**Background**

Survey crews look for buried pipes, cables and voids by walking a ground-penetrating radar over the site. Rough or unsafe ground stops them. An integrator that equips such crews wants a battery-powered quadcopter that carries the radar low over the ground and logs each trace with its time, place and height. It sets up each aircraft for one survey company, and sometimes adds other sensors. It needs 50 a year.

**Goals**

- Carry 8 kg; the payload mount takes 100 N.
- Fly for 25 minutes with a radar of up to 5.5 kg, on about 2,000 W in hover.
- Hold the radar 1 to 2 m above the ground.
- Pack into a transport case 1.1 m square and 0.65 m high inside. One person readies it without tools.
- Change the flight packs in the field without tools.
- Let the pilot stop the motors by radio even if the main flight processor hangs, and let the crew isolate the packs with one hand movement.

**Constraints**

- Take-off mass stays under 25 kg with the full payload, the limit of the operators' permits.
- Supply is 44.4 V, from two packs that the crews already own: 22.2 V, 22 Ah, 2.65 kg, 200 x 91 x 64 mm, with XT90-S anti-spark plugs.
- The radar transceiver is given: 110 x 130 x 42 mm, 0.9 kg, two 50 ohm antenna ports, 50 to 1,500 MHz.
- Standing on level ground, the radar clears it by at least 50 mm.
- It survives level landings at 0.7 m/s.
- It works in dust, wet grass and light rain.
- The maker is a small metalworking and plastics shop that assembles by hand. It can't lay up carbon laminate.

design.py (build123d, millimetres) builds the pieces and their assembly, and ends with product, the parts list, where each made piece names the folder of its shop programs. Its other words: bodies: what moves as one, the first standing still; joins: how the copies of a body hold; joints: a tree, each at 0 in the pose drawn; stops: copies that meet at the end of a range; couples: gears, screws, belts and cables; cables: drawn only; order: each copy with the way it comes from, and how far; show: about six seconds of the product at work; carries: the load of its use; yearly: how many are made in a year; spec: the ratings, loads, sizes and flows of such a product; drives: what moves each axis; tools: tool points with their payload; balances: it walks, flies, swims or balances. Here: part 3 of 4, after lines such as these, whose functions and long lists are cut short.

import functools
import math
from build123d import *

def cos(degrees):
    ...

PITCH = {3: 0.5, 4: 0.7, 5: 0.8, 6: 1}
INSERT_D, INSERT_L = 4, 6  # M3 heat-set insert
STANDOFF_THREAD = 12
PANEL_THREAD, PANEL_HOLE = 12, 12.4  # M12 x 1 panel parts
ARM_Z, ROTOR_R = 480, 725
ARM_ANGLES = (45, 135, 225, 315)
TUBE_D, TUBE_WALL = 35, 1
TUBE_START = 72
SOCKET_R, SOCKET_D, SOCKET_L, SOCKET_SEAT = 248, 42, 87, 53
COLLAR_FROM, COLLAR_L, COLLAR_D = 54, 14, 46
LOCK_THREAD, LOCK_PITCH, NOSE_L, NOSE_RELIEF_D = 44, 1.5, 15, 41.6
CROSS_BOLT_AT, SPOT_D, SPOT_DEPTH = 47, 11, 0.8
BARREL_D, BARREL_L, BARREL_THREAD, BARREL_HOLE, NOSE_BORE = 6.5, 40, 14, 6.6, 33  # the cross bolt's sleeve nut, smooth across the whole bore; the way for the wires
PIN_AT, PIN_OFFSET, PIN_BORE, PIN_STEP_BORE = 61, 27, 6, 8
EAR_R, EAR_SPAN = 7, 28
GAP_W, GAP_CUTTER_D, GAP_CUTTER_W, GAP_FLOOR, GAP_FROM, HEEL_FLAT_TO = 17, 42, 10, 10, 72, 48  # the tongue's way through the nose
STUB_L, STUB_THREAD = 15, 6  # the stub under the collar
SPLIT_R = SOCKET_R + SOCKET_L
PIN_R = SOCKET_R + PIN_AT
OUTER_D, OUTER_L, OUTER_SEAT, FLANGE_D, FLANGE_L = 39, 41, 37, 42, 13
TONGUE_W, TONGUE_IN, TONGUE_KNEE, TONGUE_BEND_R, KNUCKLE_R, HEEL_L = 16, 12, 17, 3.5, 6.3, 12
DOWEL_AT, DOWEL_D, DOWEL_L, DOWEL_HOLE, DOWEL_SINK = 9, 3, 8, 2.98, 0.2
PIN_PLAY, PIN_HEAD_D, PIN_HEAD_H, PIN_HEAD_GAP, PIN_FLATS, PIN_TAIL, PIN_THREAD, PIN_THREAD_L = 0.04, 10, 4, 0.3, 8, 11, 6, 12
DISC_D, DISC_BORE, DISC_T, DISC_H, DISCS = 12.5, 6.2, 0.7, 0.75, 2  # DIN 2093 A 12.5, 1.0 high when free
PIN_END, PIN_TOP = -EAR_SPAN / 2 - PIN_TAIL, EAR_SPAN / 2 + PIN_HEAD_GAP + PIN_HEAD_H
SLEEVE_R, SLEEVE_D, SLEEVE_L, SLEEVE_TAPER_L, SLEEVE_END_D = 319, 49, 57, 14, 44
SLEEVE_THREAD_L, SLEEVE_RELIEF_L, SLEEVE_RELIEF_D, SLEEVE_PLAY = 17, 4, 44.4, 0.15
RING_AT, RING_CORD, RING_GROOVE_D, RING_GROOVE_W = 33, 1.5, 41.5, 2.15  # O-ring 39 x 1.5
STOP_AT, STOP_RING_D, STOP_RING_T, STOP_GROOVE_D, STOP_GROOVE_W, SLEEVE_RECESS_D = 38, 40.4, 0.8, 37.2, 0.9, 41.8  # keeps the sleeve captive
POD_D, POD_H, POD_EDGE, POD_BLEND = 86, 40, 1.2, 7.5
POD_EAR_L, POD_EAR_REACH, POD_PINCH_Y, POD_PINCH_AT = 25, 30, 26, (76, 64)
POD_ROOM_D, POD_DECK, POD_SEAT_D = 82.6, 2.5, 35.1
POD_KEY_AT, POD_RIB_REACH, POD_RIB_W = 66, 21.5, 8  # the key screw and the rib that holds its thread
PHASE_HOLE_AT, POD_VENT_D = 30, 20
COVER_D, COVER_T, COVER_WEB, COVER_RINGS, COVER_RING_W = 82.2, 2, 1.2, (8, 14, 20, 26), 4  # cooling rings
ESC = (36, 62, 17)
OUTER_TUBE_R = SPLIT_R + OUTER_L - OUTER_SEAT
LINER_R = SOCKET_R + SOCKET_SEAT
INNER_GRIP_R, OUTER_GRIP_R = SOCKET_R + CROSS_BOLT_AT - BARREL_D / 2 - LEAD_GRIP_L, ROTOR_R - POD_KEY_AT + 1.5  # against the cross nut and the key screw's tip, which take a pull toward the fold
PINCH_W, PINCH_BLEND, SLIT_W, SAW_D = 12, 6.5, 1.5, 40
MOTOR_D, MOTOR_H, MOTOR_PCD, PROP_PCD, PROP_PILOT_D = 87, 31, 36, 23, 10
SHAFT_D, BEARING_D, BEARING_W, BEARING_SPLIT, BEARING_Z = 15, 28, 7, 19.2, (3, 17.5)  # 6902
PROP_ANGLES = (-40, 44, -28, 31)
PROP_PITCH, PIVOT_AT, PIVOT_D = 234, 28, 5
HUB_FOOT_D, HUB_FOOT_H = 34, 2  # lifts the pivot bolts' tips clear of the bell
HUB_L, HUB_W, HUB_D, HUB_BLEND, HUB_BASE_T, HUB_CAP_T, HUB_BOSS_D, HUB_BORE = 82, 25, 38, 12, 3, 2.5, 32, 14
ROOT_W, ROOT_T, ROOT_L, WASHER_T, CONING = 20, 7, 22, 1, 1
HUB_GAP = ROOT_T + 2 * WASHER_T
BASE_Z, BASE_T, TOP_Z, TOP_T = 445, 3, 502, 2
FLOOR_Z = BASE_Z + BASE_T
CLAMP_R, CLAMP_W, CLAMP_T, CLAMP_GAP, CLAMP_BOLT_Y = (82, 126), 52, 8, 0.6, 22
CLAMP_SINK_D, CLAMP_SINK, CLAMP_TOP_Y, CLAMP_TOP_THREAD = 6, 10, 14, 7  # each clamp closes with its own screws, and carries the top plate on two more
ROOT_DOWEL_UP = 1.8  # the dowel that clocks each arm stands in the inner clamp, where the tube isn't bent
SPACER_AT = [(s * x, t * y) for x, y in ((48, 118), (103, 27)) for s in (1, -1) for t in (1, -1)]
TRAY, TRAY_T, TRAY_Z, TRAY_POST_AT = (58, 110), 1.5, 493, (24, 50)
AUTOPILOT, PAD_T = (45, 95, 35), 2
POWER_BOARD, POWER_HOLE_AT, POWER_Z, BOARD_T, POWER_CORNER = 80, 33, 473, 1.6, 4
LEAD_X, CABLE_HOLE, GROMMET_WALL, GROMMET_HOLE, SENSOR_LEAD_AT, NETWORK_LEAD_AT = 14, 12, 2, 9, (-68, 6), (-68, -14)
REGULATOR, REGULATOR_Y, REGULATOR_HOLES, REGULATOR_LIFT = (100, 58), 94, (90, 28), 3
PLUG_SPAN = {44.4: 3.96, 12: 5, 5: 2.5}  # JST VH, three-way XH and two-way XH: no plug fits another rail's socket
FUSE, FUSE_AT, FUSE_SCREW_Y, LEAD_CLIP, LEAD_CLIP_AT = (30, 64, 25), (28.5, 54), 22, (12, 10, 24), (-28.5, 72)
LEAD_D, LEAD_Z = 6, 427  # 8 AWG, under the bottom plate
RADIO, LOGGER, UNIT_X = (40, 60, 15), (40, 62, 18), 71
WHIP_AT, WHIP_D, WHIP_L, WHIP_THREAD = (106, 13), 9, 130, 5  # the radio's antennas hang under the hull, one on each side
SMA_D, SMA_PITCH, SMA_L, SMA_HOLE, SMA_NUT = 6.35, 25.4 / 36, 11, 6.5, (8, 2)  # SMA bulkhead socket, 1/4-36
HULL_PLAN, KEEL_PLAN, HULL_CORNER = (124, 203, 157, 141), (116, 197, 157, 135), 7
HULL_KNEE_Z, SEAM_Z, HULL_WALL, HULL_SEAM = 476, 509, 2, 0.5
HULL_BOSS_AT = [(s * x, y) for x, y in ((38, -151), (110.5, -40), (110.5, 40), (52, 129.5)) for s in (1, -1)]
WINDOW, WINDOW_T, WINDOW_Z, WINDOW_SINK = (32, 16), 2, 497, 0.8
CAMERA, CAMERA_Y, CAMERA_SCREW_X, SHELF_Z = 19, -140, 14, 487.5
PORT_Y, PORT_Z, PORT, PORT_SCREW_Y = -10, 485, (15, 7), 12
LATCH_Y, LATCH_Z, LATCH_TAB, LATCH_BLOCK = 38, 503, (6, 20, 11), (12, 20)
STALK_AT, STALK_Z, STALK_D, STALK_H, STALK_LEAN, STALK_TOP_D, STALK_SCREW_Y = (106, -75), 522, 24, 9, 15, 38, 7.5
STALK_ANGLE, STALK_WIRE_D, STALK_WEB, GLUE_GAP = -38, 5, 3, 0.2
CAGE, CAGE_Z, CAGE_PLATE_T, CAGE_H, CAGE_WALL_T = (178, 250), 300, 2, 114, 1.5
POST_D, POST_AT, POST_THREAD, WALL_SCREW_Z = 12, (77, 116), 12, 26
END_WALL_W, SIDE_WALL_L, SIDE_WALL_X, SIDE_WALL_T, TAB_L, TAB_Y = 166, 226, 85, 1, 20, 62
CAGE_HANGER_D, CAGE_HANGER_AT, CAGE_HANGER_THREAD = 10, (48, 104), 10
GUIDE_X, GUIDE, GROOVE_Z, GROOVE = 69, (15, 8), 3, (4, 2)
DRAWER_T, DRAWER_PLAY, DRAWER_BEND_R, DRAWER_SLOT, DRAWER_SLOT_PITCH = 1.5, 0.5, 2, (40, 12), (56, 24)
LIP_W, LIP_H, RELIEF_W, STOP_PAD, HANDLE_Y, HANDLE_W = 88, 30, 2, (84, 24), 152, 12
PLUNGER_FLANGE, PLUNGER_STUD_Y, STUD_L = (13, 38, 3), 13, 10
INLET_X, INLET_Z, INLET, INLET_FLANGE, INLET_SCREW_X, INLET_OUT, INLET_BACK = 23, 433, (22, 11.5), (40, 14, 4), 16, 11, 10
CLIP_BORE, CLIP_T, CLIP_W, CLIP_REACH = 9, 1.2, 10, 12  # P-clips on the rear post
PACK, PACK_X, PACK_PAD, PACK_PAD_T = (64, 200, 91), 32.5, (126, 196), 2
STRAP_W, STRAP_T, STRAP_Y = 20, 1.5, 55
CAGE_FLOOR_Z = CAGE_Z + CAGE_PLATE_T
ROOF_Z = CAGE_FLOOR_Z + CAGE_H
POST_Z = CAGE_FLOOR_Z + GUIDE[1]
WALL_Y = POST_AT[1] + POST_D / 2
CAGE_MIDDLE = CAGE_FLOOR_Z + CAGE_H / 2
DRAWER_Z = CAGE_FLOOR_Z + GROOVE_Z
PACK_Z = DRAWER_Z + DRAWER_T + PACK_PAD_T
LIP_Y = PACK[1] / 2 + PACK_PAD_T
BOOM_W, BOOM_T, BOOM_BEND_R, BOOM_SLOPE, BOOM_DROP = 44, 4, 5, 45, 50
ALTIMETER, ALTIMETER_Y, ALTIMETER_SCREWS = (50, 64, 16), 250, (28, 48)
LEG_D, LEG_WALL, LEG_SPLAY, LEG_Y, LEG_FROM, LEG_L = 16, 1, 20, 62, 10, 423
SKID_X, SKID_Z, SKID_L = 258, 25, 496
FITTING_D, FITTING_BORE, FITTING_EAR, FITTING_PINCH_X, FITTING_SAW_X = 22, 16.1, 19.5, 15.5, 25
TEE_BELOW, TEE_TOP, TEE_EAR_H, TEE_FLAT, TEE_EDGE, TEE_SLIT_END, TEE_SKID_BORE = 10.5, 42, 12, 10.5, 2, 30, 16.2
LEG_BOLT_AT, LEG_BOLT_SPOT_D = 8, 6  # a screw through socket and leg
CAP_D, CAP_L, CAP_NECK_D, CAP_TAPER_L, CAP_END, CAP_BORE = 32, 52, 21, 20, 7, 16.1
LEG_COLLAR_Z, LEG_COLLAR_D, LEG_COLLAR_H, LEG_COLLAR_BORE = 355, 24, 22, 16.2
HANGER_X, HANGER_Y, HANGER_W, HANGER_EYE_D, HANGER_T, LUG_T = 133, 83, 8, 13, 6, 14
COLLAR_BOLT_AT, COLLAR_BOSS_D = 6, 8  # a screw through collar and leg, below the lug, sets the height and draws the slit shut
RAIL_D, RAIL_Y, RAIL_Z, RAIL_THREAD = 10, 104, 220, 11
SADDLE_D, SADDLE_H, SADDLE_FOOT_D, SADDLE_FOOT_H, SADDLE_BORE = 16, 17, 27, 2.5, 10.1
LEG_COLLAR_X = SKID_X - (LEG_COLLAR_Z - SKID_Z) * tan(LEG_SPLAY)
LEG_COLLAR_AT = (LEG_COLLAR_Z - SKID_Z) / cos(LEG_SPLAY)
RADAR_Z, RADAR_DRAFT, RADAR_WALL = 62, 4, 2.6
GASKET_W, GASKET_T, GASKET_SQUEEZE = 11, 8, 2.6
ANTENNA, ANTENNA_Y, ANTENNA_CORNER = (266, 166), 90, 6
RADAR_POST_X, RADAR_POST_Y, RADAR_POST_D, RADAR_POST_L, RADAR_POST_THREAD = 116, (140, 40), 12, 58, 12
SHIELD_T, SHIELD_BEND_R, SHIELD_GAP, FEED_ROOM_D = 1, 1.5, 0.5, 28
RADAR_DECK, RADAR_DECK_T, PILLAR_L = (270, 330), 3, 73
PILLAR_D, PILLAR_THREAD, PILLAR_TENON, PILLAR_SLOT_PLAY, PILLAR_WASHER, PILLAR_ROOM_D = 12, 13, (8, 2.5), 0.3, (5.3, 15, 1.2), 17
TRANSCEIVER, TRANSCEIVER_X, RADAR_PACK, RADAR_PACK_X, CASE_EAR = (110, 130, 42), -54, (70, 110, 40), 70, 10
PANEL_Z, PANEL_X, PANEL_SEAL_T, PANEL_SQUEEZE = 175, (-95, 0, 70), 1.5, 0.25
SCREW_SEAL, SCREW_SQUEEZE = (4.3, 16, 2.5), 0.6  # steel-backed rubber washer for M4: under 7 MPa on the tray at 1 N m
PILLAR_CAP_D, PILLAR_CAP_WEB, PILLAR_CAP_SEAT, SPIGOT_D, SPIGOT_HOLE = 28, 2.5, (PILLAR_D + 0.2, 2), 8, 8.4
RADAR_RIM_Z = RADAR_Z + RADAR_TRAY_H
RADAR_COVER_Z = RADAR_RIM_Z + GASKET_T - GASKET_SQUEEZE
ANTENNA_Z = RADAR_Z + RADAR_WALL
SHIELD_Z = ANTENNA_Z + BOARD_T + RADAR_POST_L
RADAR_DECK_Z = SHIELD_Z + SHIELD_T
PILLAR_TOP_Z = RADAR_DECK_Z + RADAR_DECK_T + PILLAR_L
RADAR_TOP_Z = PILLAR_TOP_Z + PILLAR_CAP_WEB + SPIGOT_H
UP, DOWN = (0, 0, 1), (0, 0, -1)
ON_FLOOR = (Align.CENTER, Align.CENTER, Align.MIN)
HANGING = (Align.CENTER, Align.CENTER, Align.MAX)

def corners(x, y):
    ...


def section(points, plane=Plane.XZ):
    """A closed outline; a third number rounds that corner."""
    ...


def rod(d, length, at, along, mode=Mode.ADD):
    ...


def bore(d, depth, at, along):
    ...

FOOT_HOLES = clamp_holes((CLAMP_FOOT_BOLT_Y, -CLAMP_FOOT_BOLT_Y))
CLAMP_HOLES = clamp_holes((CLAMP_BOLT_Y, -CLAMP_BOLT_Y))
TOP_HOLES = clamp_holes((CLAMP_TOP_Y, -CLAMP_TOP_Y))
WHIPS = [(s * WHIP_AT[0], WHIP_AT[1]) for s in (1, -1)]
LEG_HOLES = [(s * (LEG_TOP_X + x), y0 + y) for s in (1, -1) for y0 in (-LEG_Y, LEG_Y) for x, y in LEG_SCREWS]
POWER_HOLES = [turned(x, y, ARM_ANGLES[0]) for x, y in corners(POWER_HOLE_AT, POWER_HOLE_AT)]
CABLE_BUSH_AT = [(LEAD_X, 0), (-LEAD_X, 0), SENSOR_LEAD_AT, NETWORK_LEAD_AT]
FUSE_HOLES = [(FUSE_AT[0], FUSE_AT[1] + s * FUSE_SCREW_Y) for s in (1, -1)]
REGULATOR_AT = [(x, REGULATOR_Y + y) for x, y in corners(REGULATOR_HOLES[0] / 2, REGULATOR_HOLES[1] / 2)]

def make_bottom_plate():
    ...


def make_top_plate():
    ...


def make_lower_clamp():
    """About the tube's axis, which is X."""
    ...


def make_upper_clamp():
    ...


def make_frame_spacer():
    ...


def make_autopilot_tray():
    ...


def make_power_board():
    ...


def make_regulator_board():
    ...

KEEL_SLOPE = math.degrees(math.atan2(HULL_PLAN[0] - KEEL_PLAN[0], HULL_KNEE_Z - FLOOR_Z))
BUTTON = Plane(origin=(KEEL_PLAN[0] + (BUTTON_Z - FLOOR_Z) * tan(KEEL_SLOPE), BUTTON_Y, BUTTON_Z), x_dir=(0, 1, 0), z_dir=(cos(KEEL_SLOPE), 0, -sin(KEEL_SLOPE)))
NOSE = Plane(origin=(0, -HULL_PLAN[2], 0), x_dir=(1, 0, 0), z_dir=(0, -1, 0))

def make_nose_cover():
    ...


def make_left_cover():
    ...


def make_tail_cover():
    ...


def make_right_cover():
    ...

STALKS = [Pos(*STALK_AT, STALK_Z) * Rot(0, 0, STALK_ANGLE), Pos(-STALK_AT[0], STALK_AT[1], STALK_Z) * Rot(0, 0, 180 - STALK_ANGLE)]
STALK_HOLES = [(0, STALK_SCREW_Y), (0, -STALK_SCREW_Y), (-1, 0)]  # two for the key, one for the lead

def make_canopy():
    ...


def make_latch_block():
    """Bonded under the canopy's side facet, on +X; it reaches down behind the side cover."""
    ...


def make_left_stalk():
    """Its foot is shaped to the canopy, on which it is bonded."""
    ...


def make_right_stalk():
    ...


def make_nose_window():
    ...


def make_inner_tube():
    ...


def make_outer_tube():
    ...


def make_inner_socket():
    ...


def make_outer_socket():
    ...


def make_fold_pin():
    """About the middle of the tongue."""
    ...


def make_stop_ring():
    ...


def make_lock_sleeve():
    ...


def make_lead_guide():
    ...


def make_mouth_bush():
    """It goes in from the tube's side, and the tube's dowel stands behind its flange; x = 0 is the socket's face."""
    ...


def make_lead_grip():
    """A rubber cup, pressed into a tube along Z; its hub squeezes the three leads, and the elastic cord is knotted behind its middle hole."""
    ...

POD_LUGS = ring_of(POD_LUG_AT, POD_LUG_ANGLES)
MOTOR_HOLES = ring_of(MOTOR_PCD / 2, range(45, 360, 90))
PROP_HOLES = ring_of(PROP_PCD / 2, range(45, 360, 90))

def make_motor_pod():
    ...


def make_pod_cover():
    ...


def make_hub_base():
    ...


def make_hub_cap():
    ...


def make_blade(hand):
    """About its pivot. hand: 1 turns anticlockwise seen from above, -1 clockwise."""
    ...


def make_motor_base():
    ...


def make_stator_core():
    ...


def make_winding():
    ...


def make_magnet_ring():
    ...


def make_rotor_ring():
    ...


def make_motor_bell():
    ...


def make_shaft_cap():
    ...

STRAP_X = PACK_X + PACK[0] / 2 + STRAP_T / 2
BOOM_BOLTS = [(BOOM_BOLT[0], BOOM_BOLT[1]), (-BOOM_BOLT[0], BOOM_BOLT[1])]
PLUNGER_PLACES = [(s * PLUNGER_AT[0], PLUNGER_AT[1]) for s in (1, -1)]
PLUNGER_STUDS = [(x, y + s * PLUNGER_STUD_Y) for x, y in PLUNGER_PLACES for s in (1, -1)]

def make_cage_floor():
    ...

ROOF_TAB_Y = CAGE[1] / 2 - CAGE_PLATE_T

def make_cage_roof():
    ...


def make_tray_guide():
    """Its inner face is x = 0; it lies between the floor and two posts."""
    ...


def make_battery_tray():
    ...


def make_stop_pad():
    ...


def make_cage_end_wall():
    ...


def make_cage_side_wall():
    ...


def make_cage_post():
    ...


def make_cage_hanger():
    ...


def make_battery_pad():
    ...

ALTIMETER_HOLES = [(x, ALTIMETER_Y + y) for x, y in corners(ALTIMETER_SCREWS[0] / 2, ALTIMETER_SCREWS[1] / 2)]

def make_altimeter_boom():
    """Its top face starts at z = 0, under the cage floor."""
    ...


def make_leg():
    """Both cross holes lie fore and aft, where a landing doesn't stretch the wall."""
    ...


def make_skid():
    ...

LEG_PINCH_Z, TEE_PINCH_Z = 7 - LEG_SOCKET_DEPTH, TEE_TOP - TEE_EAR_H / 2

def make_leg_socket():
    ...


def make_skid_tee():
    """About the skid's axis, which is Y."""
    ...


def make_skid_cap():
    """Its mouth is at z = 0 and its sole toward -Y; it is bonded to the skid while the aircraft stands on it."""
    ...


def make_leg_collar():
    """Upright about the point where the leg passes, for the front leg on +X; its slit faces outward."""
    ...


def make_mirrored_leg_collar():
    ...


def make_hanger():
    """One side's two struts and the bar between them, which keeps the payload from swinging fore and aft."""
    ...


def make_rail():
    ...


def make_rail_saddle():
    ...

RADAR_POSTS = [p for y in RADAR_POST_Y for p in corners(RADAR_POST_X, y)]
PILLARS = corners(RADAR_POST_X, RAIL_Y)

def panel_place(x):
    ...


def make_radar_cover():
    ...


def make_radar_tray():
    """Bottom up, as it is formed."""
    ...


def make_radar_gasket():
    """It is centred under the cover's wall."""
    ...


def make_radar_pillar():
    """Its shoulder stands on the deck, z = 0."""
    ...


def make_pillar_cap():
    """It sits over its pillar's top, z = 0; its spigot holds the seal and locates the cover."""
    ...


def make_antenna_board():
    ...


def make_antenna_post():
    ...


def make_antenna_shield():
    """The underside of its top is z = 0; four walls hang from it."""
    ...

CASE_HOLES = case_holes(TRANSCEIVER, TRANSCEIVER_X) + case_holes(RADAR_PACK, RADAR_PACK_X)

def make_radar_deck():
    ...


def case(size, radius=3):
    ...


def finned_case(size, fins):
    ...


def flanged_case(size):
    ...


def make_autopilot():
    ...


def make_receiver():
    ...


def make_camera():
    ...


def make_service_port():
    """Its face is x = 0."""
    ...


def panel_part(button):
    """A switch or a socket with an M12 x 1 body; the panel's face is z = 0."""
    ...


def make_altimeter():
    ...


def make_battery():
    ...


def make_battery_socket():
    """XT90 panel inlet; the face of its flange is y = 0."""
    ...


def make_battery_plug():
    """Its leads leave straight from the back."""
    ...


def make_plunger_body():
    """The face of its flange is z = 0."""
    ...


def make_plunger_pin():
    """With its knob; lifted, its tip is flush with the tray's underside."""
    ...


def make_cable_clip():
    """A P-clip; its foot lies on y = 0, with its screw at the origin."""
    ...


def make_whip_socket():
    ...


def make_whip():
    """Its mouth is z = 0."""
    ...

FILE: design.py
NETWORK_PLUG_L = 32


def make_network_plug():
    with BuildPart() as plug:
        revolve(section([(0, -6), (4, -6), (4, 0), (6, 0), (6, 20), (3.5, NETWORK_PLUG_L), (0, NETWORK_PLUG_L)]), Axis.Z)
    return plug.part


def make_battery_strap():
    low, high = DRAWER_Z - PACK_Z, PACK[2]
    with BuildPart() as strap:
        with BuildSketch(Plane.XZ):
            with Locations((0, (low + high) / 2)):
                RectangleRounded(2 * STRAP_X + STRAP_T, high - low + 2 * STRAP_T, STRAP_T + 1)
                RectangleRounded(2 * STRAP_X - STRAP_T, high - low, 1, mode=Mode.SUBTRACT)
        extrude(amount=STRAP_W / 2, both=True)
    return strap.part


def make_arm_socket():
    """XT60, lying on the board; x = 0 is the board's edge."""
    with BuildPart() as socket:
        Box(9.5, 15.5, 8.2, align=(Align.MAX, Align.CENTER, Align.MIN))
        with Locations((0, 0, 4.1)):
            Box(7.7, 13.8, 6.4, align=(Align.MIN, Align.CENTER, Align.CENTER))
    return socket.part


def make_arm_plug():
    with BuildPart() as plug:
        Box(16, 15.5, 8.2, align=(Align.MIN, Align.CENTER, Align.MIN))
        chamfer(plug.edges().filter_by(Axis.X).group_by(Axis.Y)[0], 0.8)
        with Locations((0, 0, 4.1)):
            Box(7.7, 13.8, 6.4, align=(Align.MIN, Align.CENTER, Align.CENTER), mode=Mode.SUBTRACT)
    return plug.part


def make_current_sensor():
    with BuildPart() as sensor:
        add(case((24, 28, 12)))
        bore(CABLE_HOLE - 3, 12, (0, 0, 0), UP)
        bore(CABLE_HOLE + 5, 2, (0, 0, 0), UP)
    return sensor.part


def make_fuse_holder():
    """Hangs on two feet from z = 0; its lid opens downward."""
    with BuildPart() as holder:
        with BuildSketch(Plane.XY.offset(-2)):
            RectangleRounded(*FUSE[:2], 4)
        extrude(amount=2 - FUSE[2])
        chamfer(holder.edges().group_by(Axis.Z)[0], 2)
        for y in (FUSE_SCREW_Y, -FUSE_SCREW_Y):
            rod(9, 2, (0, y, 0), DOWN)
            bore(4, 9, (0, y, 0), DOWN)
    return holder.part


def make_lead_clip():
    with BuildPart() as clip:
        Box(*LEAD_CLIP, align=HANGING)
        fillet(clip.edges().filter_by(Axis.Y).group_by(Axis.Z)[0], 4)
        bore(LEAD_D, LEAD_CLIP[1], (0, -LEAD_CLIP[1] / 2, LEAD_Z - BASE_Z), (0, 1, 0))
        bore(4, 9, (0, 0, 0), DOWN)
    return clip.part


def make_absorber():
    with BuildPart() as block:
        with BuildSketch():
            Rectangle(2 * RADAR_POST_X - 40, ANTENNA[1] - 8)
            Circle(FEED_ROOM_D / 2, mode=Mode.SUBTRACT)
        extrude(amount=RADAR_POST_L)
    return block.part


def make_cable_bush():
    with BuildPart() as sleeve:
        r, b = CABLE_HOLE / 2, CABLE_HOLE / 2 - GROMMET_WALL
        revolve(section([(b, -1.5), (r - 0.3, -1.5), (r + 0.2, 0), (r + 0.2, BASE_T), (r + 2, BASE_T), (r + 2, BASE_T + 1.5), (b, BASE_T + 1.5)]), Axis.Z)
    return sleeve.part


def make_tube_bush():
    """Its flange lies on the tube's end, z = 0."""
    with BuildPart() as sleeve:
        r, b = TUBE_D / 2 - TUBE_WALL, 13
        revolve(section([(b, -1.5), (TUBE_D / 2, -1.5), (TUBE_D / 2, 0), (r + 0.3, 0), (r + 0.3, 4), (r - 0.3, 6), (b, 6)]), Axis.Z)
    return sleeve.part


def make_grommet(panel):
    with BuildPart() as grommet:
        r, b = GROMMET_HOLE / 2, GROMMET_HOLE / 2 - GROMMET_WALL
        revolve(section([(b, -1.5), (r + 2, -1.5), (r + 2, 0), (r, 0), (r, panel), (r + 2, panel), (r + 2, panel + 1.5), (b, panel + 1.5)]), Axis.Z)
    return grommet.part


# ======== Standard parts
def hexagon(across, height, z=0, mode=Mode.ADD):
    with BuildSketch(Plane.XY.offset(z)) as flats:
        RegularPolygon(across / 2, 6, major_radius=False)
    extrude(flats.sketch, height, mode=mode)


@functools.cache
def cap_screw(d, length):
    head, key = {3: (5.5, 2.5), 4: (7, 3), 5: (8.5, 4)}[d]
    with BuildPart() as screw:
        revolve(section([(0, d), (head / 2 - d / 10, d), (head / 2, d * 0.9), (head / 2, 0), (d / 2, 0), (d / 2, -length), (0, -length)]), Axis.Z)
        hexagon(key, d / 2, d / 2, Mode.SUBTRACT)
    return screw.part


@functools.cache
def button_screw(d, length):
    head, high, key = 1.9 * d, 0.55 * d, {3: 2, 4: 2.5, 5: 3}[d]
    with BuildPart() as screw:
        revolve(section([(0, high), (head * 0.24, high), (head * 0.45, high * 0.4), (head / 2, high * 0.15), (head / 2, 0), (d / 2, 0), (d / 2, -length), (0, -length)]), Axis.Z)
        hexagon(key, high / 2, high / 2, Mode.SUBTRACT)
    return screw.part


PIVOT_SHOULDER, PIVOT_L = 14, 22  # the shoulder ends inside the hub, so that the locknut sets the blade's friction


def make_pivot_bolt():
    with BuildPart() as bolt:
        r = PIVOT_D / 2 - 0.02
        revolve(section([(0, 4), (4, 4), (4.5, 3.5), (4.5, 0), (r, 0), (r, -PIVOT_SHOULDER), (2, -PIVOT_SHOULDER), (2, -PIVOT_L), (0, -PIVOT_L)]), Axis.Z)
        hexagon(2.5, 2, 2, Mode.SUBTRACT)
    return bolt.part


@functools.cache
def lock_nut(d):
    across, body, high = {3: (5.5, 2.4, 4), 4: (7, 3.2, 5), 6: (10, 5.2, 7)}[d]
    with BuildPart() as nut:
        hexagon(across, body)
        Cylinder(across * 0.45, high, align=ON_FLOOR)
        bore(d, high, (0, 0, 0), UP)
    return nut.part


def standoff(across, length, d, stud=0):
    with BuildPart() as part:
        hexagon(across, length)
        bore(d, STANDOFF_THREAD if stud else length, (0, 0, length), DOWN)
        if stud:
            rod(d, stud, (0, 0, 0), DOWN)
    return part.part


@functools.cache
def bush(inside, outside, height, align=ON_FLOOR):
    with BuildPart() as part:
        Cylinder(outside / 2, height, align=align)
        Cylinder(inside / 2, height, align=align, mode=Mode.SUBTRACT)
    return part.part


def make_disc_spring():
    with BuildPart() as spring:
        revolve(section([(DISC_D / 2, 0), (DISC_D / 2, DISC_T), (DISC_BORE / 2, DISC_H), (DISC_BORE / 2, DISC_H - DISC_T)]), Axis.Z)
    return spring.part


def make_sleeve_nut():
    with BuildPart() as nut:
        revolve(section([(0, 1.5), (4.5, 1.5), (5, 1), (5, 0), (BARREL_D / 2, 0), (BARREL_D / 2, -BARREL_L), (0, -BARREL_L)]), Axis.Z)
        bore(5, BARREL_THREAD, (0, 0, -BARREL_L), UP)
        hexagon(4, 3, -1.5, Mode.SUBTRACT)
    return nut.part


def make_o_ring():
    with BuildPart() as ring:
        Torus((OUTER_D + RING_CORD) / 2, RING_CORD / 2)
    return ring.part


@functools.cache
def dowel(d, length):
    with BuildPart() as pin:
        Cylinder(d / 2, length, align=ON_FLOOR)
        chamfer(pin.edges().filter_by(GeomType.CIRCLE), 0.3)
    return pin.part


# ======== Places
OVER, TO_X, FROM_X, TO_Y, FROM_Y = Rot(180, 0, 0), Rot(0, 90, 0), Rot(0, -90, 0), Rot(-90, 0, 0), Rot(90, 0, 0)  # where a part's +Z is turned
ARMS = [Pos(0, 0, ARM_Z) * Rot(0, 0, a) for a in ARM_ANGLES]
FOLDS = [arm * Pos(PIN_R, -PIN_OFFSET, 0) for arm in ARMS]
PODS = [arm * Pos(ROTOR_R, 0, 0) for arm in ARMS]
MOTORS = [pod * Pos(0, 0, POD_H / 2) for pod in PODS]
BELLS = [motor * Rot(0, 0, p - a) for motor, p, a in zip(MOTORS, PROP_ANGLES, ARM_ANGLES)]
HUBS = [bell * Pos(0, 0, MOTOR_H + HUB_FOOT_H) for bell in BELLS]
BLADES = [hub * Rot(0, 0, a) * Pos(PIVOT_AT, 0, HUB_BASE_T + HUB_GAP / 2) for hub in HUBS for a in (0, 180)]
HANDS = (1, -1, 1, -1)
SIDES = [Rot(0, 0, 0), Rot(0, 0, 180)]
SKIDS = [side * Pos(SKID_X, 0, SKID_Z) * Rot(0, -LEG_SPLAY, 0) for side in SIDES]
LEGS = [skid * Pos(0, y, 0) for skid in SKIDS for y in (-LEG_Y, LEG_Y)]
LEG_SOCKETS = [leg * Pos(0, 0, LEG_FROM + LEG_L) for leg in LEGS]
CAPS = [side * Pos(SKID_X, 0, SKID_Z) * end * FROM_Y * Pos(0, 0, SKID_L / 2 + CAP_END - CAP_L) for side in SIDES for end in SIDES]
COLLARS = [(side * Pos(LEG_COLLAR_X, s * LEG_Y, LEG_COLLAR_Z), s) for side in SIDES for s in (-1, 1)]
COLLAR_AXES = [leg * Pos(0, 0, LEG_COLLAR_AT) * Rot(180 * (k % 2), 0, 0) for k, leg in enumerate(LEGS)]  # -Y is the side of the lug
COLLAR_BOLTS = [place * Pos(0, 0, (-1, 1)[k % 2] * COLLAR_BOLT_AT) for k, place in enumerate(COLLAR_AXES)]
HANGER_ENDS = [(side, s) for side in SIDES for s in (-1, 1)]
POWER = Pos(0, 0, POWER_Z) * Rot(0, 0, ARM_ANGLES[0])
ARM_SOCKETS = [Rot(0, 0, a) * Pos(POWER_BOARD / 2, 0, POWER_Z + BOARD_T) for a in ARM_ANGLES]
ANTENNAS = [side * Pos(0, ANTENNA_Y, 0) for side in SIDES]
PANELS = [Pos(0, 0, RADAR_COVER_Z) * panel_place(x).location for x in PANEL_X]
ON_SEAL = Pos(0, 0, PANEL_SEAL_T - PANEL_SQUEEZE)
INLETS = [Pos(s * INLET_X, ROOF_TAB_Y, INLET_Z) for s in (1, -1)]
CLIPS = [Pos(-POST_AT[0], WALL_Y, CAGE_MIDDLE + s * WALL_SCREW_Z) for s in (-1, 1)]
PLUNGERS = [Pos(x, y, DRAWER_Z + DRAWER_T) for x, y in PLUNGER_PLACES]
DECK_Z = TOP_Z + TOP_T


def spread(places, z, part):
    return [Pos(x, y, z) * part for x, y in places]


def on_each(frames, *parts):
    return [frame * part for frame in frames for part in parts]


if __name__ == "__main__":
    blades = {hand: make_blade(hand) for hand in (1, -1)}
    collars = {-1: make_leg_collar(), 1: make_mirrored_leg_collar()}
    cage_post, side_wall, panel_nut = make_cage_post(), make_cage_side_wall(), standoff(18, 6, PANEL_THREAD)
    insert, washer, cable_bush, lead_grip = bush(3, INSERT_D, INSERT_L, HANGING), bush(5.3, 10, WASHER_T), make_cable_bush(), make_lead_grip()
    assembly = Compound(children=[
        Pos(0, 0, BASE_Z) * make_bottom_plate(),  # Bottom plate-1
        Pos(0, 0, TOP_Z) * make_top_plate(),  # Top plate-1

        *on_each([arm * Pos(r, 0, 0) for arm in ARMS for r in CLAMP_R], make_lower_clamp()),  # Lower clamp
        *on_each([arm * Pos(r, 0, 0) for arm in ARMS for r in CLAMP_R], make_upper_clamp()),  # Upper clamp
        *spread(FOOT_HOLES, BASE_Z, OVER * cap_screw(3, 10)),  # Foot screw
        *spread(CLAMP_HOLES, TOP_Z - CLAMP_SINK, cap_screw(3, 20)),  # Clamp screw
        *on_each(ARMS, Pos(CLAMP_R[0], 0, ROOT_DOWEL_UP - TUBE_D / 2 - DOWEL_L) * dowel(DOWEL_D, DOWEL_L)),  # Root dowel
        *spread(TOP_HOLES, DECK_Z, button_screw(3, 8)),  # Top plate screw
        *spread(SPACER_AT, FLOOR_Z, make_frame_spacer()),  # Frame spacer
        *spread(SPACER_AT, BASE_Z, OVER * button_screw(3, 8)),  # Lower spacer screw
        *spread(SPACER_AT, DECK_Z, button_screw(3, 8)),  # Upper spacer screw
        *spread(CABLE_BUSH_AT, BASE_Z, cable_bush),  # Cable bush
        Pos(*FUSE_AT, BASE_Z) * make_fuse_holder(),  # Main fuse-1
        Pos(*LEAD_CLIP_AT, BASE_Z) * make_lead_clip(),  # Lead clip-1
        *spread(FUSE_HOLES + [LEAD_CLIP_AT], FLOOR_Z, button_screw(4, 10)),  # Holder screw
        Pos(LEAD_X, 0, FLOOR_Z) * make_current_sensor(),  # Current sensor-1
        *spread(POWER_HOLES, FLOOR_Z, standoff(5.5, POWER_Z - FLOOR_Z, 3)),  # Board post
        *spread(corners(*TRAY_POST_AT), FLOOR_Z, standoff(5.5, TRAY_Z - FLOOR_Z, 3)),  # Tray post
        *spread(POWER_HOLES + corners(*TRAY_POST_AT), BASE_Z, OVER * button_screw(3, 10)),  # Post screw
        POWER * make_power_board(),  # Power board-1
        *spread(POWER_HOLES, POWER_Z + BOARD_T, button_screw(3, 8)),  # Board screw
        *on_each(ARM_SOCKETS, make_arm_socket()),  # Arm socket
        *on_each(ARM_SOCKETS, make_arm_plug()),  # Arm plug
        Pos(0, 0, TRAY_Z) * make_autopilot_tray(),  # Autopilot tray-1
        *spread(corners(*TRAY_POST_AT), TRAY_Z + TRAY_T, button_screw(3, 8)),  # Tray screw
        Pos(0, 0, TRAY_Z + TRAY_T) * extrude(Rectangle(AUTOPILOT[0] - 4, AUTOPILOT[1] - 4), PAD_T),  # Damping pad-1
        Pos(0, 0, TRAY_Z + TRAY_T + PAD_T) * make_autopilot(),  # Autopilot-1
        *spread(REGULATOR_AT, DECK_Z, bush(3.2, 6, REGULATOR_LIFT)),  # Regulator spacer
        Pos(0, REGULATOR_Y, DECK_Z + REGULATOR_LIFT) * make_regulator_board(),  # Regulator board-1
        *spread(REGULATOR_AT, DECK_Z + REGULATOR_LIFT + BOARD_T, button_screw(3, 8)),  # Regulator screw
        Pos(UNIT_X, 0, DECK_Z) * finned_case(RADIO, 5),  # Radio-1
        Pos(-UNIT_X, 0, DECK_Z) * finned_case(LOGGER, 5),  # Logger-1
        *spread(WHIPS, FLOOR_Z, make_whip_socket()),  # Antenna socket
        *spread(WHIPS, BASE_Z, OVER * standoff(*SMA_NUT, SMA_D)),  # Antenna nut
        *spread(WHIPS, FLOOR_Z - SMA_L + WHIP_THREAD, make_whip()),  # Radio antenna
        make_nose_cover(),  # Nose cover-1
        make_left_cover(),  # Left cover-1
        make_tail_cover(),  # Tail cover-1
        make_right_cover(),  # Right cover-1
        *spread(HULL_BOSS_AT, FLOOR_Z, OVER * insert),  # Hull insert
        *spread(HULL_BOSS_AT, BASE_Z, OVER * button_screw(3, 8)),  # Hull screw
        NOSE.location * Pos(0, WINDOW_Z, -WINDOW_SINK) * make_nose_window(),  # Nose window-1
        Pos(0, CAMERA_Y, SHELF_Z) * make_camera(),  # Camera-1
        *[Pos(s * CAMERA_SCREW_X, CAMERA_Y, SHELF_Z) * insert for s in (1, -1)],  # Camera insert
        *[Pos(s * CAMERA_SCREW_X, CAMERA_Y, SHELF_Z + 2) * button_screw(3, 8) for s in (1, -1)],  # Camera screw
        BUTTON.location * panel_part(True),  # Arming button-1
        BUTTON.location * Pos(0, 0, -HULL_WALL * cos(KEEL_SLOPE)) * OVER * panel_nut,  # Button nut-1
        Pos(HULL_PLAN[0] - HULL_WALL, PORT_Y, PORT_Z) * make_service_port(),  # Service port-1
        *[Pos(HULL_PLAN[0], PORT_Y + s * PORT_SCREW_Y, PORT_Z) * TO_X * button_screw(3, 8) for s in (1, -1)],  # Port screw
        make_canopy(),  # Canopy-1
        *on_each(SIDES, *[Pos(HULL_PLAN[0] - HULL_WALL, y, LATCH_Z) * TO_X * insert for y in (-LATCH_Y, LATCH_Y)]),  # Canopy insert
        *on_each(SIDES, *[Pos(HULL_PLAN[0], y, LATCH_Z) * TO_X * button_screw(3, 8) for y in (-LATCH_Y, LATCH_Y)]),  # Canopy screw
        *on_each(SIDES, *spread([(0, -LATCH_Y), (0, LATCH_Y)], 0, make_latch_block())),  # Latch block
        STALKS[0] * make_left_stalk(),  # Left stalk-1
        STALKS[1] * make_right_stalk(),  # Right stalk-1
        *on_each(STALKS, Pos(STALK_LEAN, 0, STALK_H) * make_receiver()),  # Satellite receiver
        *on_each(STALKS, *[Pos(x, y, STALK_H - STALK_WEB) * OVER * cap_screw(3, 8) for x, y in STALK_HOLES[:2]]),  # Receiver screw
        *on_each(ARMS, Pos(TUBE_START, 0, 0) * make_inner_tube()),  # Inner tube
        *on_each(ARMS, Pos(TUBE_START, 0, 0) * TO_X * make_tube_bush()),  # Tube bush
        *on_each(ARMS, *[Pos(r, 0, 0) * TO_X * lead_grip for r in (INNER_GRIP_R, OUTER_GRIP_R)]),  # Lead grip
        *on_each(ARMS, Pos(SOCKET_R, 0, 0) * make_inner_socket()),  # Inner socket
        *on_each(ARMS, Pos(LINER_R, 0, 0) * make_lead_guide()),  # Lead guide
        *on_each(ARMS, Pos(SPLIT_R, 0, 0) * make_mouth_bush()),  # Mouth bush
        *on_each(ARMS, Pos(SOCKET_R + CROSS_BOLT_AT, 0, SOCKET_D / 2 - SPOT_DEPTH) * cap_screw(5, 12)),  # Cross bolt
        *on_each(ARMS, Pos(SOCKET_R + CROSS_BOLT_AT, 0, SPOT_DEPTH - SOCKET_D / 2) * OVER * make_sleeve_nut()),  # Cross nut
        *on_each(ARMS, Pos(PIN_R, 0, SPOT_DEPTH - COLLAR_D / 2) * OVER * standoff(7, STUB_L, 4, STUB_THREAD)),  # Collar stub
        *on_each(FOLDS, make_fold_pin()),  # Fold pin
        *on_each(FOLDS, Pos(0, 0, -GAP_W / 2) * bush(6.4, 12, (GAP_W - TONGUE_W) / 2)),  # Fold washer
        *on_each(FOLDS, *[Pos(0, 0, -EAR_SPAN / 2 - k * DISC_T) * OVER * make_disc_spring() for k in range(DISCS)]),  # Fold spring
        *on_each(FOLDS, Pos(0, 0, -EAR_SPAN / 2 - DISC_H - (DISCS - 1) * DISC_T) * OVER * lock_nut(PIN_THREAD)),  # Fold nut
        *on_each(ARMS, Pos(SPLIT_R, 0, 0) * make_outer_socket()),  # Outer socket
        *on_each(ARMS, Pos(OUTER_TUBE_R, 0, 0) * make_outer_tube()),  # Outer tube
        *on_each(ARMS, Pos(SPLIT_R + DOWEL_AT, 0, FLANGE_D / 2 - DOWEL_SINK - DOWEL_L) * dowel(DOWEL_D, DOWEL_L)),  # Tube dowel
        *on_each(ARMS, Pos(SLEEVE_R, 0, 0) * make_lock_sleeve()),  # Lock sleeve
        *on_each(ARMS, Pos(SLEEVE_R + RING_AT, 0, 0) * TO_X * make_o_ring()),  # Sleeve ring
        *on_each(ARMS, Pos(SPLIT_R + STOP_AT, 0, 0) * TO_X * make_stop_ring()),  # Stop ring
        *on_each(PODS, make_motor_pod()),  # Motor pod
        *on_each(PODS, *[Pos(-x, POD_PINCH_Y, PINCH_W / 2) * cap_screw(3, 12) for x in POD_PINCH_AT]),  # Pod pinch screw
        *on_each(PODS, Pos(-POD_KEY_AT, -POD_RIB_REACH, 0) * FROM_Y * button_screw(3, 8)),  # Pod key screw
        *on_each(MOTORS, Pos(PHASE_HOLE_AT, 0, BASE_T - POD_DECK) * OVER * cable_bush),  # Phase bush
        *on_each(PODS, Pos(0, 0, -POD_H / 2) * make_pod_cover()),  # Pod cover
        *on_each(PODS, *spread(POD_LUGS, -POD_H / 2, OVER * button_screw(3, 8))),  # Cover screw
        *on_each(PODS, Pos(0, 0, COVER_T - POD_H / 2) * finned_case(ESC, 6)),  # Speed controller
        *on_each(MOTORS, *spread(MOTOR_HOLES, -POD_DECK, OVER * cap_screw(4, 8))),  # Motor screw
        *on_each(MOTORS, make_motor_base()),  # Motor base
        *on_each(MOTORS, make_stator_core()),  # Stator core
        *on_each(MOTORS, make_winding()),  # Stator winding
        *on_each(MOTORS, *[Pos(0, 0, z) * bush(BEARING_SPLIT + 0.2, BEARING_D, BEARING_W) for z in BEARING_Z]),  # Bearing outer ring
        *on_each(BELLS, *[Pos(0, 0, z) * bush(SHAFT_D, BEARING_SPLIT, BEARING_W) for z in BEARING_Z]),  # Bearing inner ring
        *on_each(BELLS, make_motor_bell()),  # Motor bell
        *on_each(BELLS, make_rotor_ring()),  # Rotor ring
        *on_each(BELLS, make_magnet_ring()),  # Magnet ring
        *on_each(BELLS, make_shaft_cap()),  # Shaft cap
        *on_each(HUBS, make_hub_base()),  # Hub base
        *on_each(HUBS, Pos(0, 0, HUB_BASE_T + HUB_GAP) * make_hub_cap()),  # Hub cap
        *on_each(HUBS, *spread(PROP_HOLES, HUB_BASE_T + HUB_GAP + HUB_CAP_T, button_screw(3, 22))),  # Hub screw
        *[place * blades[1] for k, place in enumerate(BLADES) if HANDS[k // 2] > 0],  # Anticlockwise blade
        *[place * blades[-1] for k, place in enumerate(BLADES) if HANDS[k // 2] < 0],  # Clockwise blade
        *on_each(BLADES, Pos(0, 0, -HUB_GAP / 2) * washer, Pos(0, 0, ROOT_T / 2) * washer),  # Blade washer
        *on_each(BLADES, Pos(0, 0, HUB_GAP / 2 + HUB_CAP_T) * make_pivot_bolt()),  # Pivot bolt
        *on_each(BLADES, Pos(0, 0, -HUB_GAP / 2 - HUB_BASE_T) * OVER * lock_nut(4)),  # Pivot nut
        *spread(corners(*CAGE_HANGER_AT), ROOF_Z + CAGE_PLATE_T, make_cage_hanger()),  # Cage hanger
        *spread(corners(*CAGE_HANGER_AT), FLOOR_Z, button_screw(4, 10)),  # Upper hanger screw
        *spread(corners(*CAGE_HANGER_AT), ROOF_Z, OVER * button_screw(4, 10)),  # Lower hanger screw
        Pos(0, 0, ROOF_Z) * make_cage_roof(),  # Cage roof-1
        Pos(0, 0, CAGE_Z) * make_cage_floor(),  # Cage floor-1
        *on_each(SIDES, Pos(GUIDE_X, 0, CAGE_FLOOR_Z) * make_tray_guide()),  # Tray guide
        *on_each(SIDES, *[Pos(x, POST_AT[1], POST_Z) * cage_post for x in (POST_AT[0], -POST_AT[0])]),  # Cage post
        *spread(corners(*POST_AT), ROOF_Z + CAGE_PLATE_T, button_screw(5, 12)),  # Roof screw
        *spread(corners(*POST_AT), CAGE_Z, OVER * button_screw(5, 20)),  # Floor screw
        Pos(0, -WALL_Y, CAGE_MIDDLE) * FROM_Y * make_cage_end_wall(),  # Cage end wall-1
        *on_each(SIDES, Plane.YZ.location * Pos(0, CAGE_MIDDLE, SIDE_WALL_X - SIDE_WALL_T / 2) * side_wall),  # Cage side wall
        *[Pos(x, -WALL_Y - CAGE_WALL_T, CAGE_MIDDLE + z) * FROM_Y * button_screw(4, 10) for x, z in corners(POST_AT[0], WALL_SCREW_Z)],  # Wall screw
        *on_each(CLIPS, make_cable_clip()),  # Cable clip
        *on_each(CLIPS, Pos(0, 2 * CLIP_T, 0) * TO_Y * button_screw(4, 10)),  # Clip screw
        *on_each(PLUNGERS, make_plunger_body()),  # Plunger body
        *on_each(PLUNGERS, make_plunger_pin()),  # Plunger pin
        *spread(PLUNGER_STUDS, DRAWER_Z, dowel(3, STUD_L)),  # Plunger stud
        *spread(PLUNGER_STUDS, DRAWER_Z + DRAWER_T + PLUNGER_FLANGE[2], lock_nut(3)),  # Plunger nut
        Pos(0, 0, DRAWER_Z) * make_battery_tray(),  # Battery tray-1
        Pos(0, 0, DRAWER_Z + DRAWER_T) * make_battery_pad(),  # Battery pad-1
        *on_each(SIDES, Pos(0, LIP_Y, DRAWER_Z + LIP_H - 1 - STOP_PAD[1] / 2) * FROM_Y * make_stop_pad()),  # Stop pad
        *spread([(PACK_X, 0), (-PACK_X, 0)], PACK_Z, make_battery()),  # Battery
        *on_each(INLETS, make_battery_socket()),  # Battery socket
        *on_each(INLETS, *[Pos(s * INLET_SCREW_X, CAGE_PLATE_T, 0) * TO_Y * button_screw(3, 6) for s in (1, -1)]),  # Inlet screw
        *on_each(INLETS, Pos(0, INLET_OUT, 0) * make_battery_plug()),  # Battery plug
        *spread([(0, -STRAP_Y), (0, STRAP_Y)], PACK_Z, make_battery_strap()),  # Battery strap
        Pos(0, 0, CAGE_Z) * make_altimeter_boom(),  # Altimeter boom-1
        *spread(BOOM_BOLTS, CAGE_FLOOR_Z, OVER * dowel(4, 15)),  # Boom screw
        *spread(BOOM_BOLTS, CAGE_Z - BOOM_T, OVER * lock_nut(4)),  # Boom nut
        Pos(0, ALTIMETER_Y, CAGE_Z - BOOM_DROP - BOOM_T) * make_altimeter(),  # Altimeter-1
        *spread(ALTIMETER_HOLES, CAGE_Z - BOOM_DROP, button_screw(3, 10)),  # Altimeter screw
        *on_each(LEG_SOCKETS, make_leg_socket()),  # Leg socket
        *spread(LEG_HOLES, FLOOR_Z, button_screw(4, 10)),  # Leg socket screw
        *on_each(LEG_SOCKETS, Pos(-FITTING_PINCH_X, PINCH_W / 2, LEG_PINCH_Z) * TO_Y * cap_screw(3, 12)),  # Socket pinch screw
        *on_each(LEGS, Pos(0, 0, LEG_FROM) * FROM_X * make_leg()),  # Leg
        *on_each(LEG_SOCKETS, Pos(0, TEE_FLAT, -LEG_BOLT_AT) * TO_Y * button_screw(3, 22)),  # Leg screw
        *on_each(LEGS, make_skid_tee()),  # Skid tee
        *on_each(LEGS, Pos(-FITTING_PINCH_X, PINCH_W / 2, TEE_PINCH_Z) * TO_Y * cap_screw(3, 12)),  # Tee pinch screw
        *on_each(LEGS, Pos(TEE_FLAT, 0, 0) * TO_X * button_screw(3, 22)),  # Skid screw
        *on_each(SKIDS, TO_X * Rot(0, 0, 90) * Pos(-SKID_L / 2, 0, 0) * make_skid()),  # Skid
        *on_each(CAPS, make_skid_cap()),  # Skid cap
        *[place * collars[s] for place, s in COLLARS if s < 0],  # Leg collar
        *[place * collars[s] for place, s in COLLARS if s > 0],  # Mirrored leg collar
        *on_each(COLLAR_BOLTS, Pos(0, -(LEG_COLLAR_D + 1) / 2, 0) * FROM_Y * button_screw(3, 30)),  # Collar screw
        *on_each(COLLAR_BOLTS, Pos(0, (LEG_COLLAR_D + 1) / 2, 0) * TO_Y * lock_nut(3)),  # Collar nut
        *[side * Pos(HANGER_X - LUG_T, s * HANGER_Y, LEG_COLLAR_Z) * FROM_X * bush(4.3, 9, 0.8) for side, s in HANGER_ENDS],  # Payload washer
        *[side * Pos(HANGER_X - LUG_T - 0.8, s * HANGER_Y, LEG_COLLAR_Z) * FROM_X * lock_nut(4) for side, s in HANGER_ENDS],  # Payload nut
        *[side * Pos(HANGER_X + HANGER_T, s * HANGER_Y, LEG_COLLAR_Z) * TO_X * cap_screw(4, 30) for side, s in HANGER_ENDS],  # Payload screw
        *on_each(SIDES, Pos(HANGER_X, 0, RAIL_Z) * Plane.YZ.location * make_hanger()),  # Hanger
        *[side * Pos(HANGER_X + HANGER_T, s * RAIL_Y, RAIL_Z) * TO_X * button_screw(4, 16) for side, s in HANGER_ENDS],  # Rail screw
        *spread([(-HANGER_X, -RAIL_Y), (-HANGER_X, RAIL_Y)], RAIL_Z, TO_X * make_rail()),  # Rail
        *spread(PILLARS, RADAR_TOP_Z, make_rail_saddle()),  # Rail saddle
        *spread(PILLARS, RADAR_TOP_Z + SADDLE_H, button_screw(4, 35)),  # Saddle screw
        Pos(0, 0, RADAR_COVER_Z) * make_radar_cover(),  # Radar cover-1
        Pos(0, 0, RADAR_RIM_Z) * make_radar_gasket(),  # Radar gasket-1
        Pos(0, 0, RADAR_RIM_Z) * OVER * make_radar_tray(),  # Radar tray-1
        *on_each(ANTENNAS, Pos(0, 0, ANTENNA_Z) * make_antenna_board()),  # Antenna board
        *on_each(ANTENNAS, Pos(0, 0, ANTENNA_Z + BOARD_T) * make_absorber()),  # Absorber
        *on_each(ANTENNAS, Pos(0, 0, SHIELD_Z) * make_antenna_shield()),  # Antenna shield
        *spread(RADAR_POSTS, ANTENNA_Z + BOARD_T, make_antenna_post()),  # Antenna post
        *spread(RADAR_POSTS, RADAR_Z + SCREW_SQUEEZE, OVER * bush(*SCREW_SEAL)),  # Tray seal
        *spread(RADAR_POSTS, RADAR_Z + SCREW_SQUEEZE - SCREW_SEAL[2], OVER * button_screw(4, 16)),  # Radar tray screw
        Pos(0, 0, RADAR_DECK_Z) * make_radar_deck(),  # Radar deck-1
        *on_each(ANTENNAS, Pos(0, 0, SHIELD_Z) * make_grommet(SHIELD_T)),  # Feed grommet
        *spread(RADAR_POSTS, RADAR_DECK_Z + RADAR_DECK_T, button_screw(4, 12)),  # Deck screw
        *spread(PILLARS, RADAR_DECK_Z + RADAR_DECK_T, make_radar_pillar()),  # Radar pillar
        *spread(PILLARS, RADAR_DECK_Z, OVER * bush(*PILLAR_WASHER)),  # Pillar washer
        *spread(PILLARS, RADAR_DECK_Z - PILLAR_WASHER[2], OVER * button_screw(5, 12)),  # Pillar screw
        *spread(PILLARS, PILLAR_TOP_Z, make_pillar_cap()),  # Pillar cap
        *spread(PILLARS, PILLAR_TOP_Z + PILLAR_CAP_WEB, bush(SPIGOT_D, PILLAR_CAP_D, GASKET_T)),  # Pillar seal
        Pos(TRANSCEIVER_X, 0, RADAR_DECK_Z + RADAR_DECK_T) * flanged_case(TRANSCEIVER),  # Radar transceiver-1
        Pos(RADAR_PACK_X, 0, RADAR_DECK_Z + RADAR_DECK_T) * flanged_case(RADAR_PACK),  # Radar battery-1
        *spread(CASE_HOLES, RADAR_DECK_Z + RADAR_DECK_T + 2.5, button_screw(3, 6)),  # Case screw
        *on_each(PANELS, bush(PANEL_THREAD, 16, PANEL_SEAL_T)),  # Panel seal
        PANELS[0] * ON_SEAL * panel_part(False),  # Ethernet socket-1
        PANELS[0] * ON_SEAL * Pos(0, 0, 2) * make_network_plug(),  # Network plug-1
        PANELS[1] * ON_SEAL * panel_part(True),  # Radar switch-1
        PANELS[2] * ON_SEAL * panel_part(False),  # Charging socket-1
        *on_each(PANELS, Pos(0, 0, -RADAR_WALL * cos(RADAR_DRAFT)) * OVER * panel_nut),  # Panel nut
    ])


# ======== The product
def copies(name, count, first=1):
    return [f"{name}-{k}" for k in range(first, first + count)]


def of(i, *names):
    """The copies of these pieces that belong to the i-th arm, leg or side; (name, n) where it has n of them."""
    return [c for name in names for n, per in [name if isinstance(name, tuple) else (name, 1)] for c in copies(n, per, i * per + 1)]


def spot(place, *point):
    return [round(v, 3) for v in (place * Pos(*point)).position]


def heading(place, *way):
    return [round(b - a, 6) for a, b in zip(place.position, (place * Pos(Vector(*way).normalized())).position)]


def put(names, way=None, travel=40):
    return {"put": [names] if isinstance(names, str) else names, **({"from": list(way), "travel": travel} if way else {})}


def cable(d, colour, *points):
    """points: (body, place, point, direction), the last two in that place's frame."""
    return {"d": d, "finish": f"{colour} rubber", "through": [[body, spot(place, *p), heading(place, *way)] for body, place, p, way in points]}


def lead(d, colour, *points):
    return cable(d, colour, *[("frame", Location(), p, way) for p, way in points])


def pair(volts, *points):
    """A supply lead and its black return, side by side, at the pitch of their plug."""
    return [lead(2, core, *[((p[0] + s * PLUG_SPAN[volts] / 2, *p[1:]), way) for p, way in points]) for s, core in ((-1, "yellow" if volts == 12 else "red"), (1, "black"))]


def blade_copy(k):
    return f"{'Anticlockwise' if HANDS[k // 2] > 0 else 'Clockwise'} blade-{k // 4 * 2 + k % 2 + 1}"


def made(name, material, finish, **more):
    return {name: {"folder": name.lower().replace(" ", "_"), "material": material, "finish": finish, **more}}


def thread(d, start, end, male=False, pitch=None):
    return {"male": male, "d": d, "pitch": pitch or PITCH[d], "from": list(start), "to": list(end)}


def unit(what, grams, finish="black plastic", material="ABS", **more):
    return {"bought": what, "grams": grams, "finish": finish, "material": material, **more}


ALU, STRONG_ALU, BENDING_ALU = "aluminium 6061-T6", "aluminium 7075-T6", "aluminium 5052-H32"
BLACK, STEEL = "#17181b paint", "stainless steel 304"
MOTOR = "brushless outrunner motor 8112, 100 rpm/V, 44.4 V, 20.5 A continuous, 32 A and 1400 W peak"
XT60 = "XT60 keyed connector pair, 60 A"
INDEX_PLUNGER = "flanged index plunger without rest position, pin 5, stroke 6, spring 7 to 18 N"
PANEL = [thread(PANEL_THREAD, (0, 0, 0), (0, 0, -12), True, 1)]
HULL_COVERS = {"Nose cover": (1, 2), "Right cover": (4, 6), "Left cover": (3, 5), "Tail cover": (7, 8)}  # with their inserts
pieces = {}
for name in ("Lower clamp", "Upper clamp", "Frame spacer", "Autopilot tray", "Inner tube", "Outer tube", "Motor pod", "Pod cover", "Hub base", "Hub cap",
             "Cage hanger", "Cage post", "Cage end wall", "Cage side wall", "Tray guide", "Leg socket", "Skid tee", "Hanger", "Rail", "Rail saddle", "Pillar cap"):
    pieces |= made(name, ALU, "black anodised")
for name in ("Bottom plate", "Top plate", "Outer socket", "Leg", "Skid"):
    pieces |= made(name, STRONG_ALU, "black anodised")

for name in ("Cage roof", "Cage floor", "Battery tray", "Altimeter boom"):
    pieces |= made(name, BENDING_ALU, "black anodised")
for name in (*HULL_COVERS, "Latch block", "Left stalk", "Right stalk", "Leg collar", "Mirrored leg collar"):
    pieces |= made(name, "PA12", BLACK)
for name in ("Lead guide", "Mouth bush"):
    pieces |= made(name, "PA12", "grey plastic")
for name in ("Battery pad", "Stop pad", "Skid cap", "Lead grip"):
    pieces |= made(name, "rubber EPDM", "black rubber")
for name in ("Power board", "Regulator board", "Antenna board"):
    pieces |= made(name, "FR4", "green plastic")
pieces |= {
    **made("Inner socket", ALU, "black anodised", threads=[thread(LOCK_THREAD, (SOCKET_L - NOSE_L, 0, 0), (SOCKET_L, 0, 0), True, LOCK_PITCH)]),
    **made("Lock sleeve", ALU, "black anodised", threads=[thread(LOCK_THREAD, (0, 0, 0), (SLEEVE_THREAD_L, 0, 0), False, LOCK_PITCH)]),
    **made("Fold pin", "alloy steel 42CrMo4", "zinc steel", threads=[thread(PIN_THREAD, (0, 0, PIN_END), (0, 0, PIN_END + PIN_THREAD_L), True)]),
    **made("Stop ring", "stainless spring steel 301", "stainless steel", flexible=True),
    **made("Canopy", "ASA", "#17181b plastic"),
    **made("Nose window", "acrylic", "#4a4c50 plastic"),
    **made("Antenna post", "acetal (POM)", "white plastic"),
    **made("Antenna shield", BENDING_ALU, "aluminium"),
    **made("Radar deck", ALU, "aluminium"),
    **made("Radar pillar", ALU, "aluminium"),
    **made("Radar cover", "ASA", "#e01414 plastic"),
    **made("Radar tray", "ASA", "#1c1c1a plastic"),
    **made("Radar gasket", "foam", "grey rubber"),
    "Motor base": unit(MOTOR, 56, "black anodised", ALU, threads=[thread(4, (x, y, 0), (x, y, 7)) for x, y in MOTOR_HOLES]),
    "Stator core": unit(MOTOR, 93, "steel", "electrical steel M270-35A"),
    "Stator winding": unit(MOTOR, 63, "copper", "copper"),
    "Bearing outer ring": unit(MOTOR, 10, "steel", "bearing steel 100Cr6"),
    "Bearing inner ring": unit(MOTOR, 5, "steel", "bearing steel 100Cr6"),
    "Motor bell": unit(MOTOR, 49, "black anodised", ALU, threads=[thread(3, (x, y, MOTOR_H), (x, y, MOTOR_H - 6)) for x, y in PROP_HOLES]),
    "Rotor ring": unit(MOTOR, 60, "blackened steel", "mild steel S235"),
    "Magnet ring": unit(MOTOR, 36, "nickel", "steel C45"),
    "Shaft cap": unit(MOTOR, 2, "aluminium", ALU),
    "Speed controller": unit("sealed sensorless speed controller 60 A, 12 cells", 74, "black anodised", ALU),
    "Anticlockwise blade": unit("carbon folding propeller blade 29 x 9.2, anticlockwise", 46, "#23262c plastic", "PA6-GF30"),
    "Clockwise blade": unit("carbon folding propeller blade 29 x 9.2, clockwise", 46, "#23262c plastic", "PA6-GF30"),
    "Pivot bolt": unit("shoulder screw 5 x 14, M4 x 8, A2", 4, "stainless steel", STEEL, threads=[thread(4, (0, 0, -PIVOT_SHOULDER), (0, 0, -PIVOT_L), True)]),
    # Flight packs have no cut-off of their own: the main fuse guards against a short, the autopilot reads their voltage and lands when it is low, and the charger balances the cells.
    "Battery": unit("lithium polymer pouch battery pack 22.2 V 22 Ah 25C, shrink-wrapped", 2650, "#2b2d31 plastic"),
    "Main fuse": unit("MIDI fuse 125 A 58 V in a covered holder", 38, material="PA6-GF30", threads=[thread(4, (0, y, 0), (0, y, -9)) for y in (FUSE_SCREW_Y, -FUSE_SCREW_Y)]),
    "Lead clip": unit("nylon stand-off cable clamp for 6 mm, M4", 3, material="PA6", threads=[thread(4, (0, 0, 0), (0, 0, -9))]),
    "Battery socket": unit("XT90 keyed panel inlet with threaded flange, 90 A, 180 A peak", 14, "yellow plastic", "PA6",
                           threads=[thread(3, (x, 0, 0), (x, -INLET_FLANGE[2], 0)) for x in (INLET_SCREW_X, -INLET_SCREW_X)]),
    "Battery plug": unit("XT90-S anti-spark keyed plug, 90 A, 180 A peak", 15, "yellow plastic", "PA6"),
    "Battery strap": unit("hook-and-loop webbing strap 20 x 550", 12, "black fabric", "fabric"),
    "Plunger body": unit(INDEX_PLUNGER, 12, "zinc steel", "zinc"),
    "Plunger pin": unit(INDEX_PLUNGER, 7, "black plastic", STEEL),
    "Cable clip": unit("nylon P-clip for 9 mm, M4", 1, material="PA6"),
    "Arm socket": unit(XT60, 4, "yellow plastic", "PA6"),
    "Arm plug": unit(XT60, 4, "yellow plastic", "PA6"),
    "Current sensor": unit("Hall current sensor 200 A, 5 V", 18, "blue plastic"),
    "Autopilot": unit("autopilot with three inertial units, two barometers, a voltage input and a separate failsafe processor, 5 V 3 W", 75, "#d9731a plastic"),
    "Damping pad": unit("self-adhesive damping foam pad", 2, "grey rubber", "foam"),
    "Radio": unit("control and video radio 2.4 GHz with two antenna ports, 12 V 4 W", 68, "black anodised", ALU),
    "Antenna socket": unit("SMA bulkhead socket on a coaxial pigtail", 4, "gold", "brass C360", threads=[thread(SMA_D, (0, 0, 0), (0, 0, -SMA_L), True, SMA_PITCH)]),
    "Antenna nut": unit("SMA bulkhead nut 1/4-36", 0.5, "gold", "brass C360", threads=[thread(SMA_D, (0, 0, 0), (0, 0, SMA_NUT[1]), False, SMA_PITCH)]),
    "Radio antenna": unit("dipole antenna 2.4 GHz, SMA", 9, material="TPE", threads=[thread(SMA_D, (0, 0, 0), (0, 0, -WHIP_THREAD), False, SMA_PITCH)]),
    "Logger": unit("logging and terrain-following computer with Ethernet, 12 V 3 W", 80, "aluminium", ALU),
    "Satellite receiver": unit("RTK satellite receiver with compass, CAN, 5 V 1 W", 48, threads=[thread(3, (-STALK_LEAN, y, 0), (-STALK_LEAN, y, 6)) for y in (STALK_SCREW_Y, -STALK_SCREW_Y)]),
    "Camera": unit("pilot's camera 12 V 1 W", 10),
    "Altimeter": unit("radar altimeter 24 GHz, 12 V 1.5 W", 80, "white plastic", threads=[thread(3, (x, y - ALTIMETER_Y, 0), (x, y - ALTIMETER_Y, -7)) for x, y in ALTIMETER_HOLES]),
    "Service port": unit("USB-C panel socket", 6, threads=[thread(3, (0, y, 0), (-6, y, 0)) for y in (PORT_SCREW_Y, -PORT_SCREW_Y)]),
    "Arming button": unit("lit push button switch M12, 5 V", 8, "red plastic", threads=PANEL),
    "Radar switch": unit("latching push button switch M12, 24 V 3 A", 8, threads=PANEL),
    "Ethernet socket": unit("Ethernet panel socket for an M8 plug, M12 body, IP68", 12, "nickel", "brass C360", threads=[*PANEL, thread(8, (0, 0, 2), (0, 0, -6), False, 1)]),
    "Network plug": unit("Ethernet plug M8, four poles, IP67", 10, material="TPU", threads=[thread(8, (0, 0, 0), (0, 0, -6), True, 1)]),
    "Charging socket": unit("charging panel socket M12, IP68, 4 A", 12, "nickel", "brass C360", threads=PANEL),
    "Radar transceiver": unit("two-channel radar transceiver 50 to 1500 MHz with wireless link, 11.1 V 9 W", 900, "aluminium", ALU),
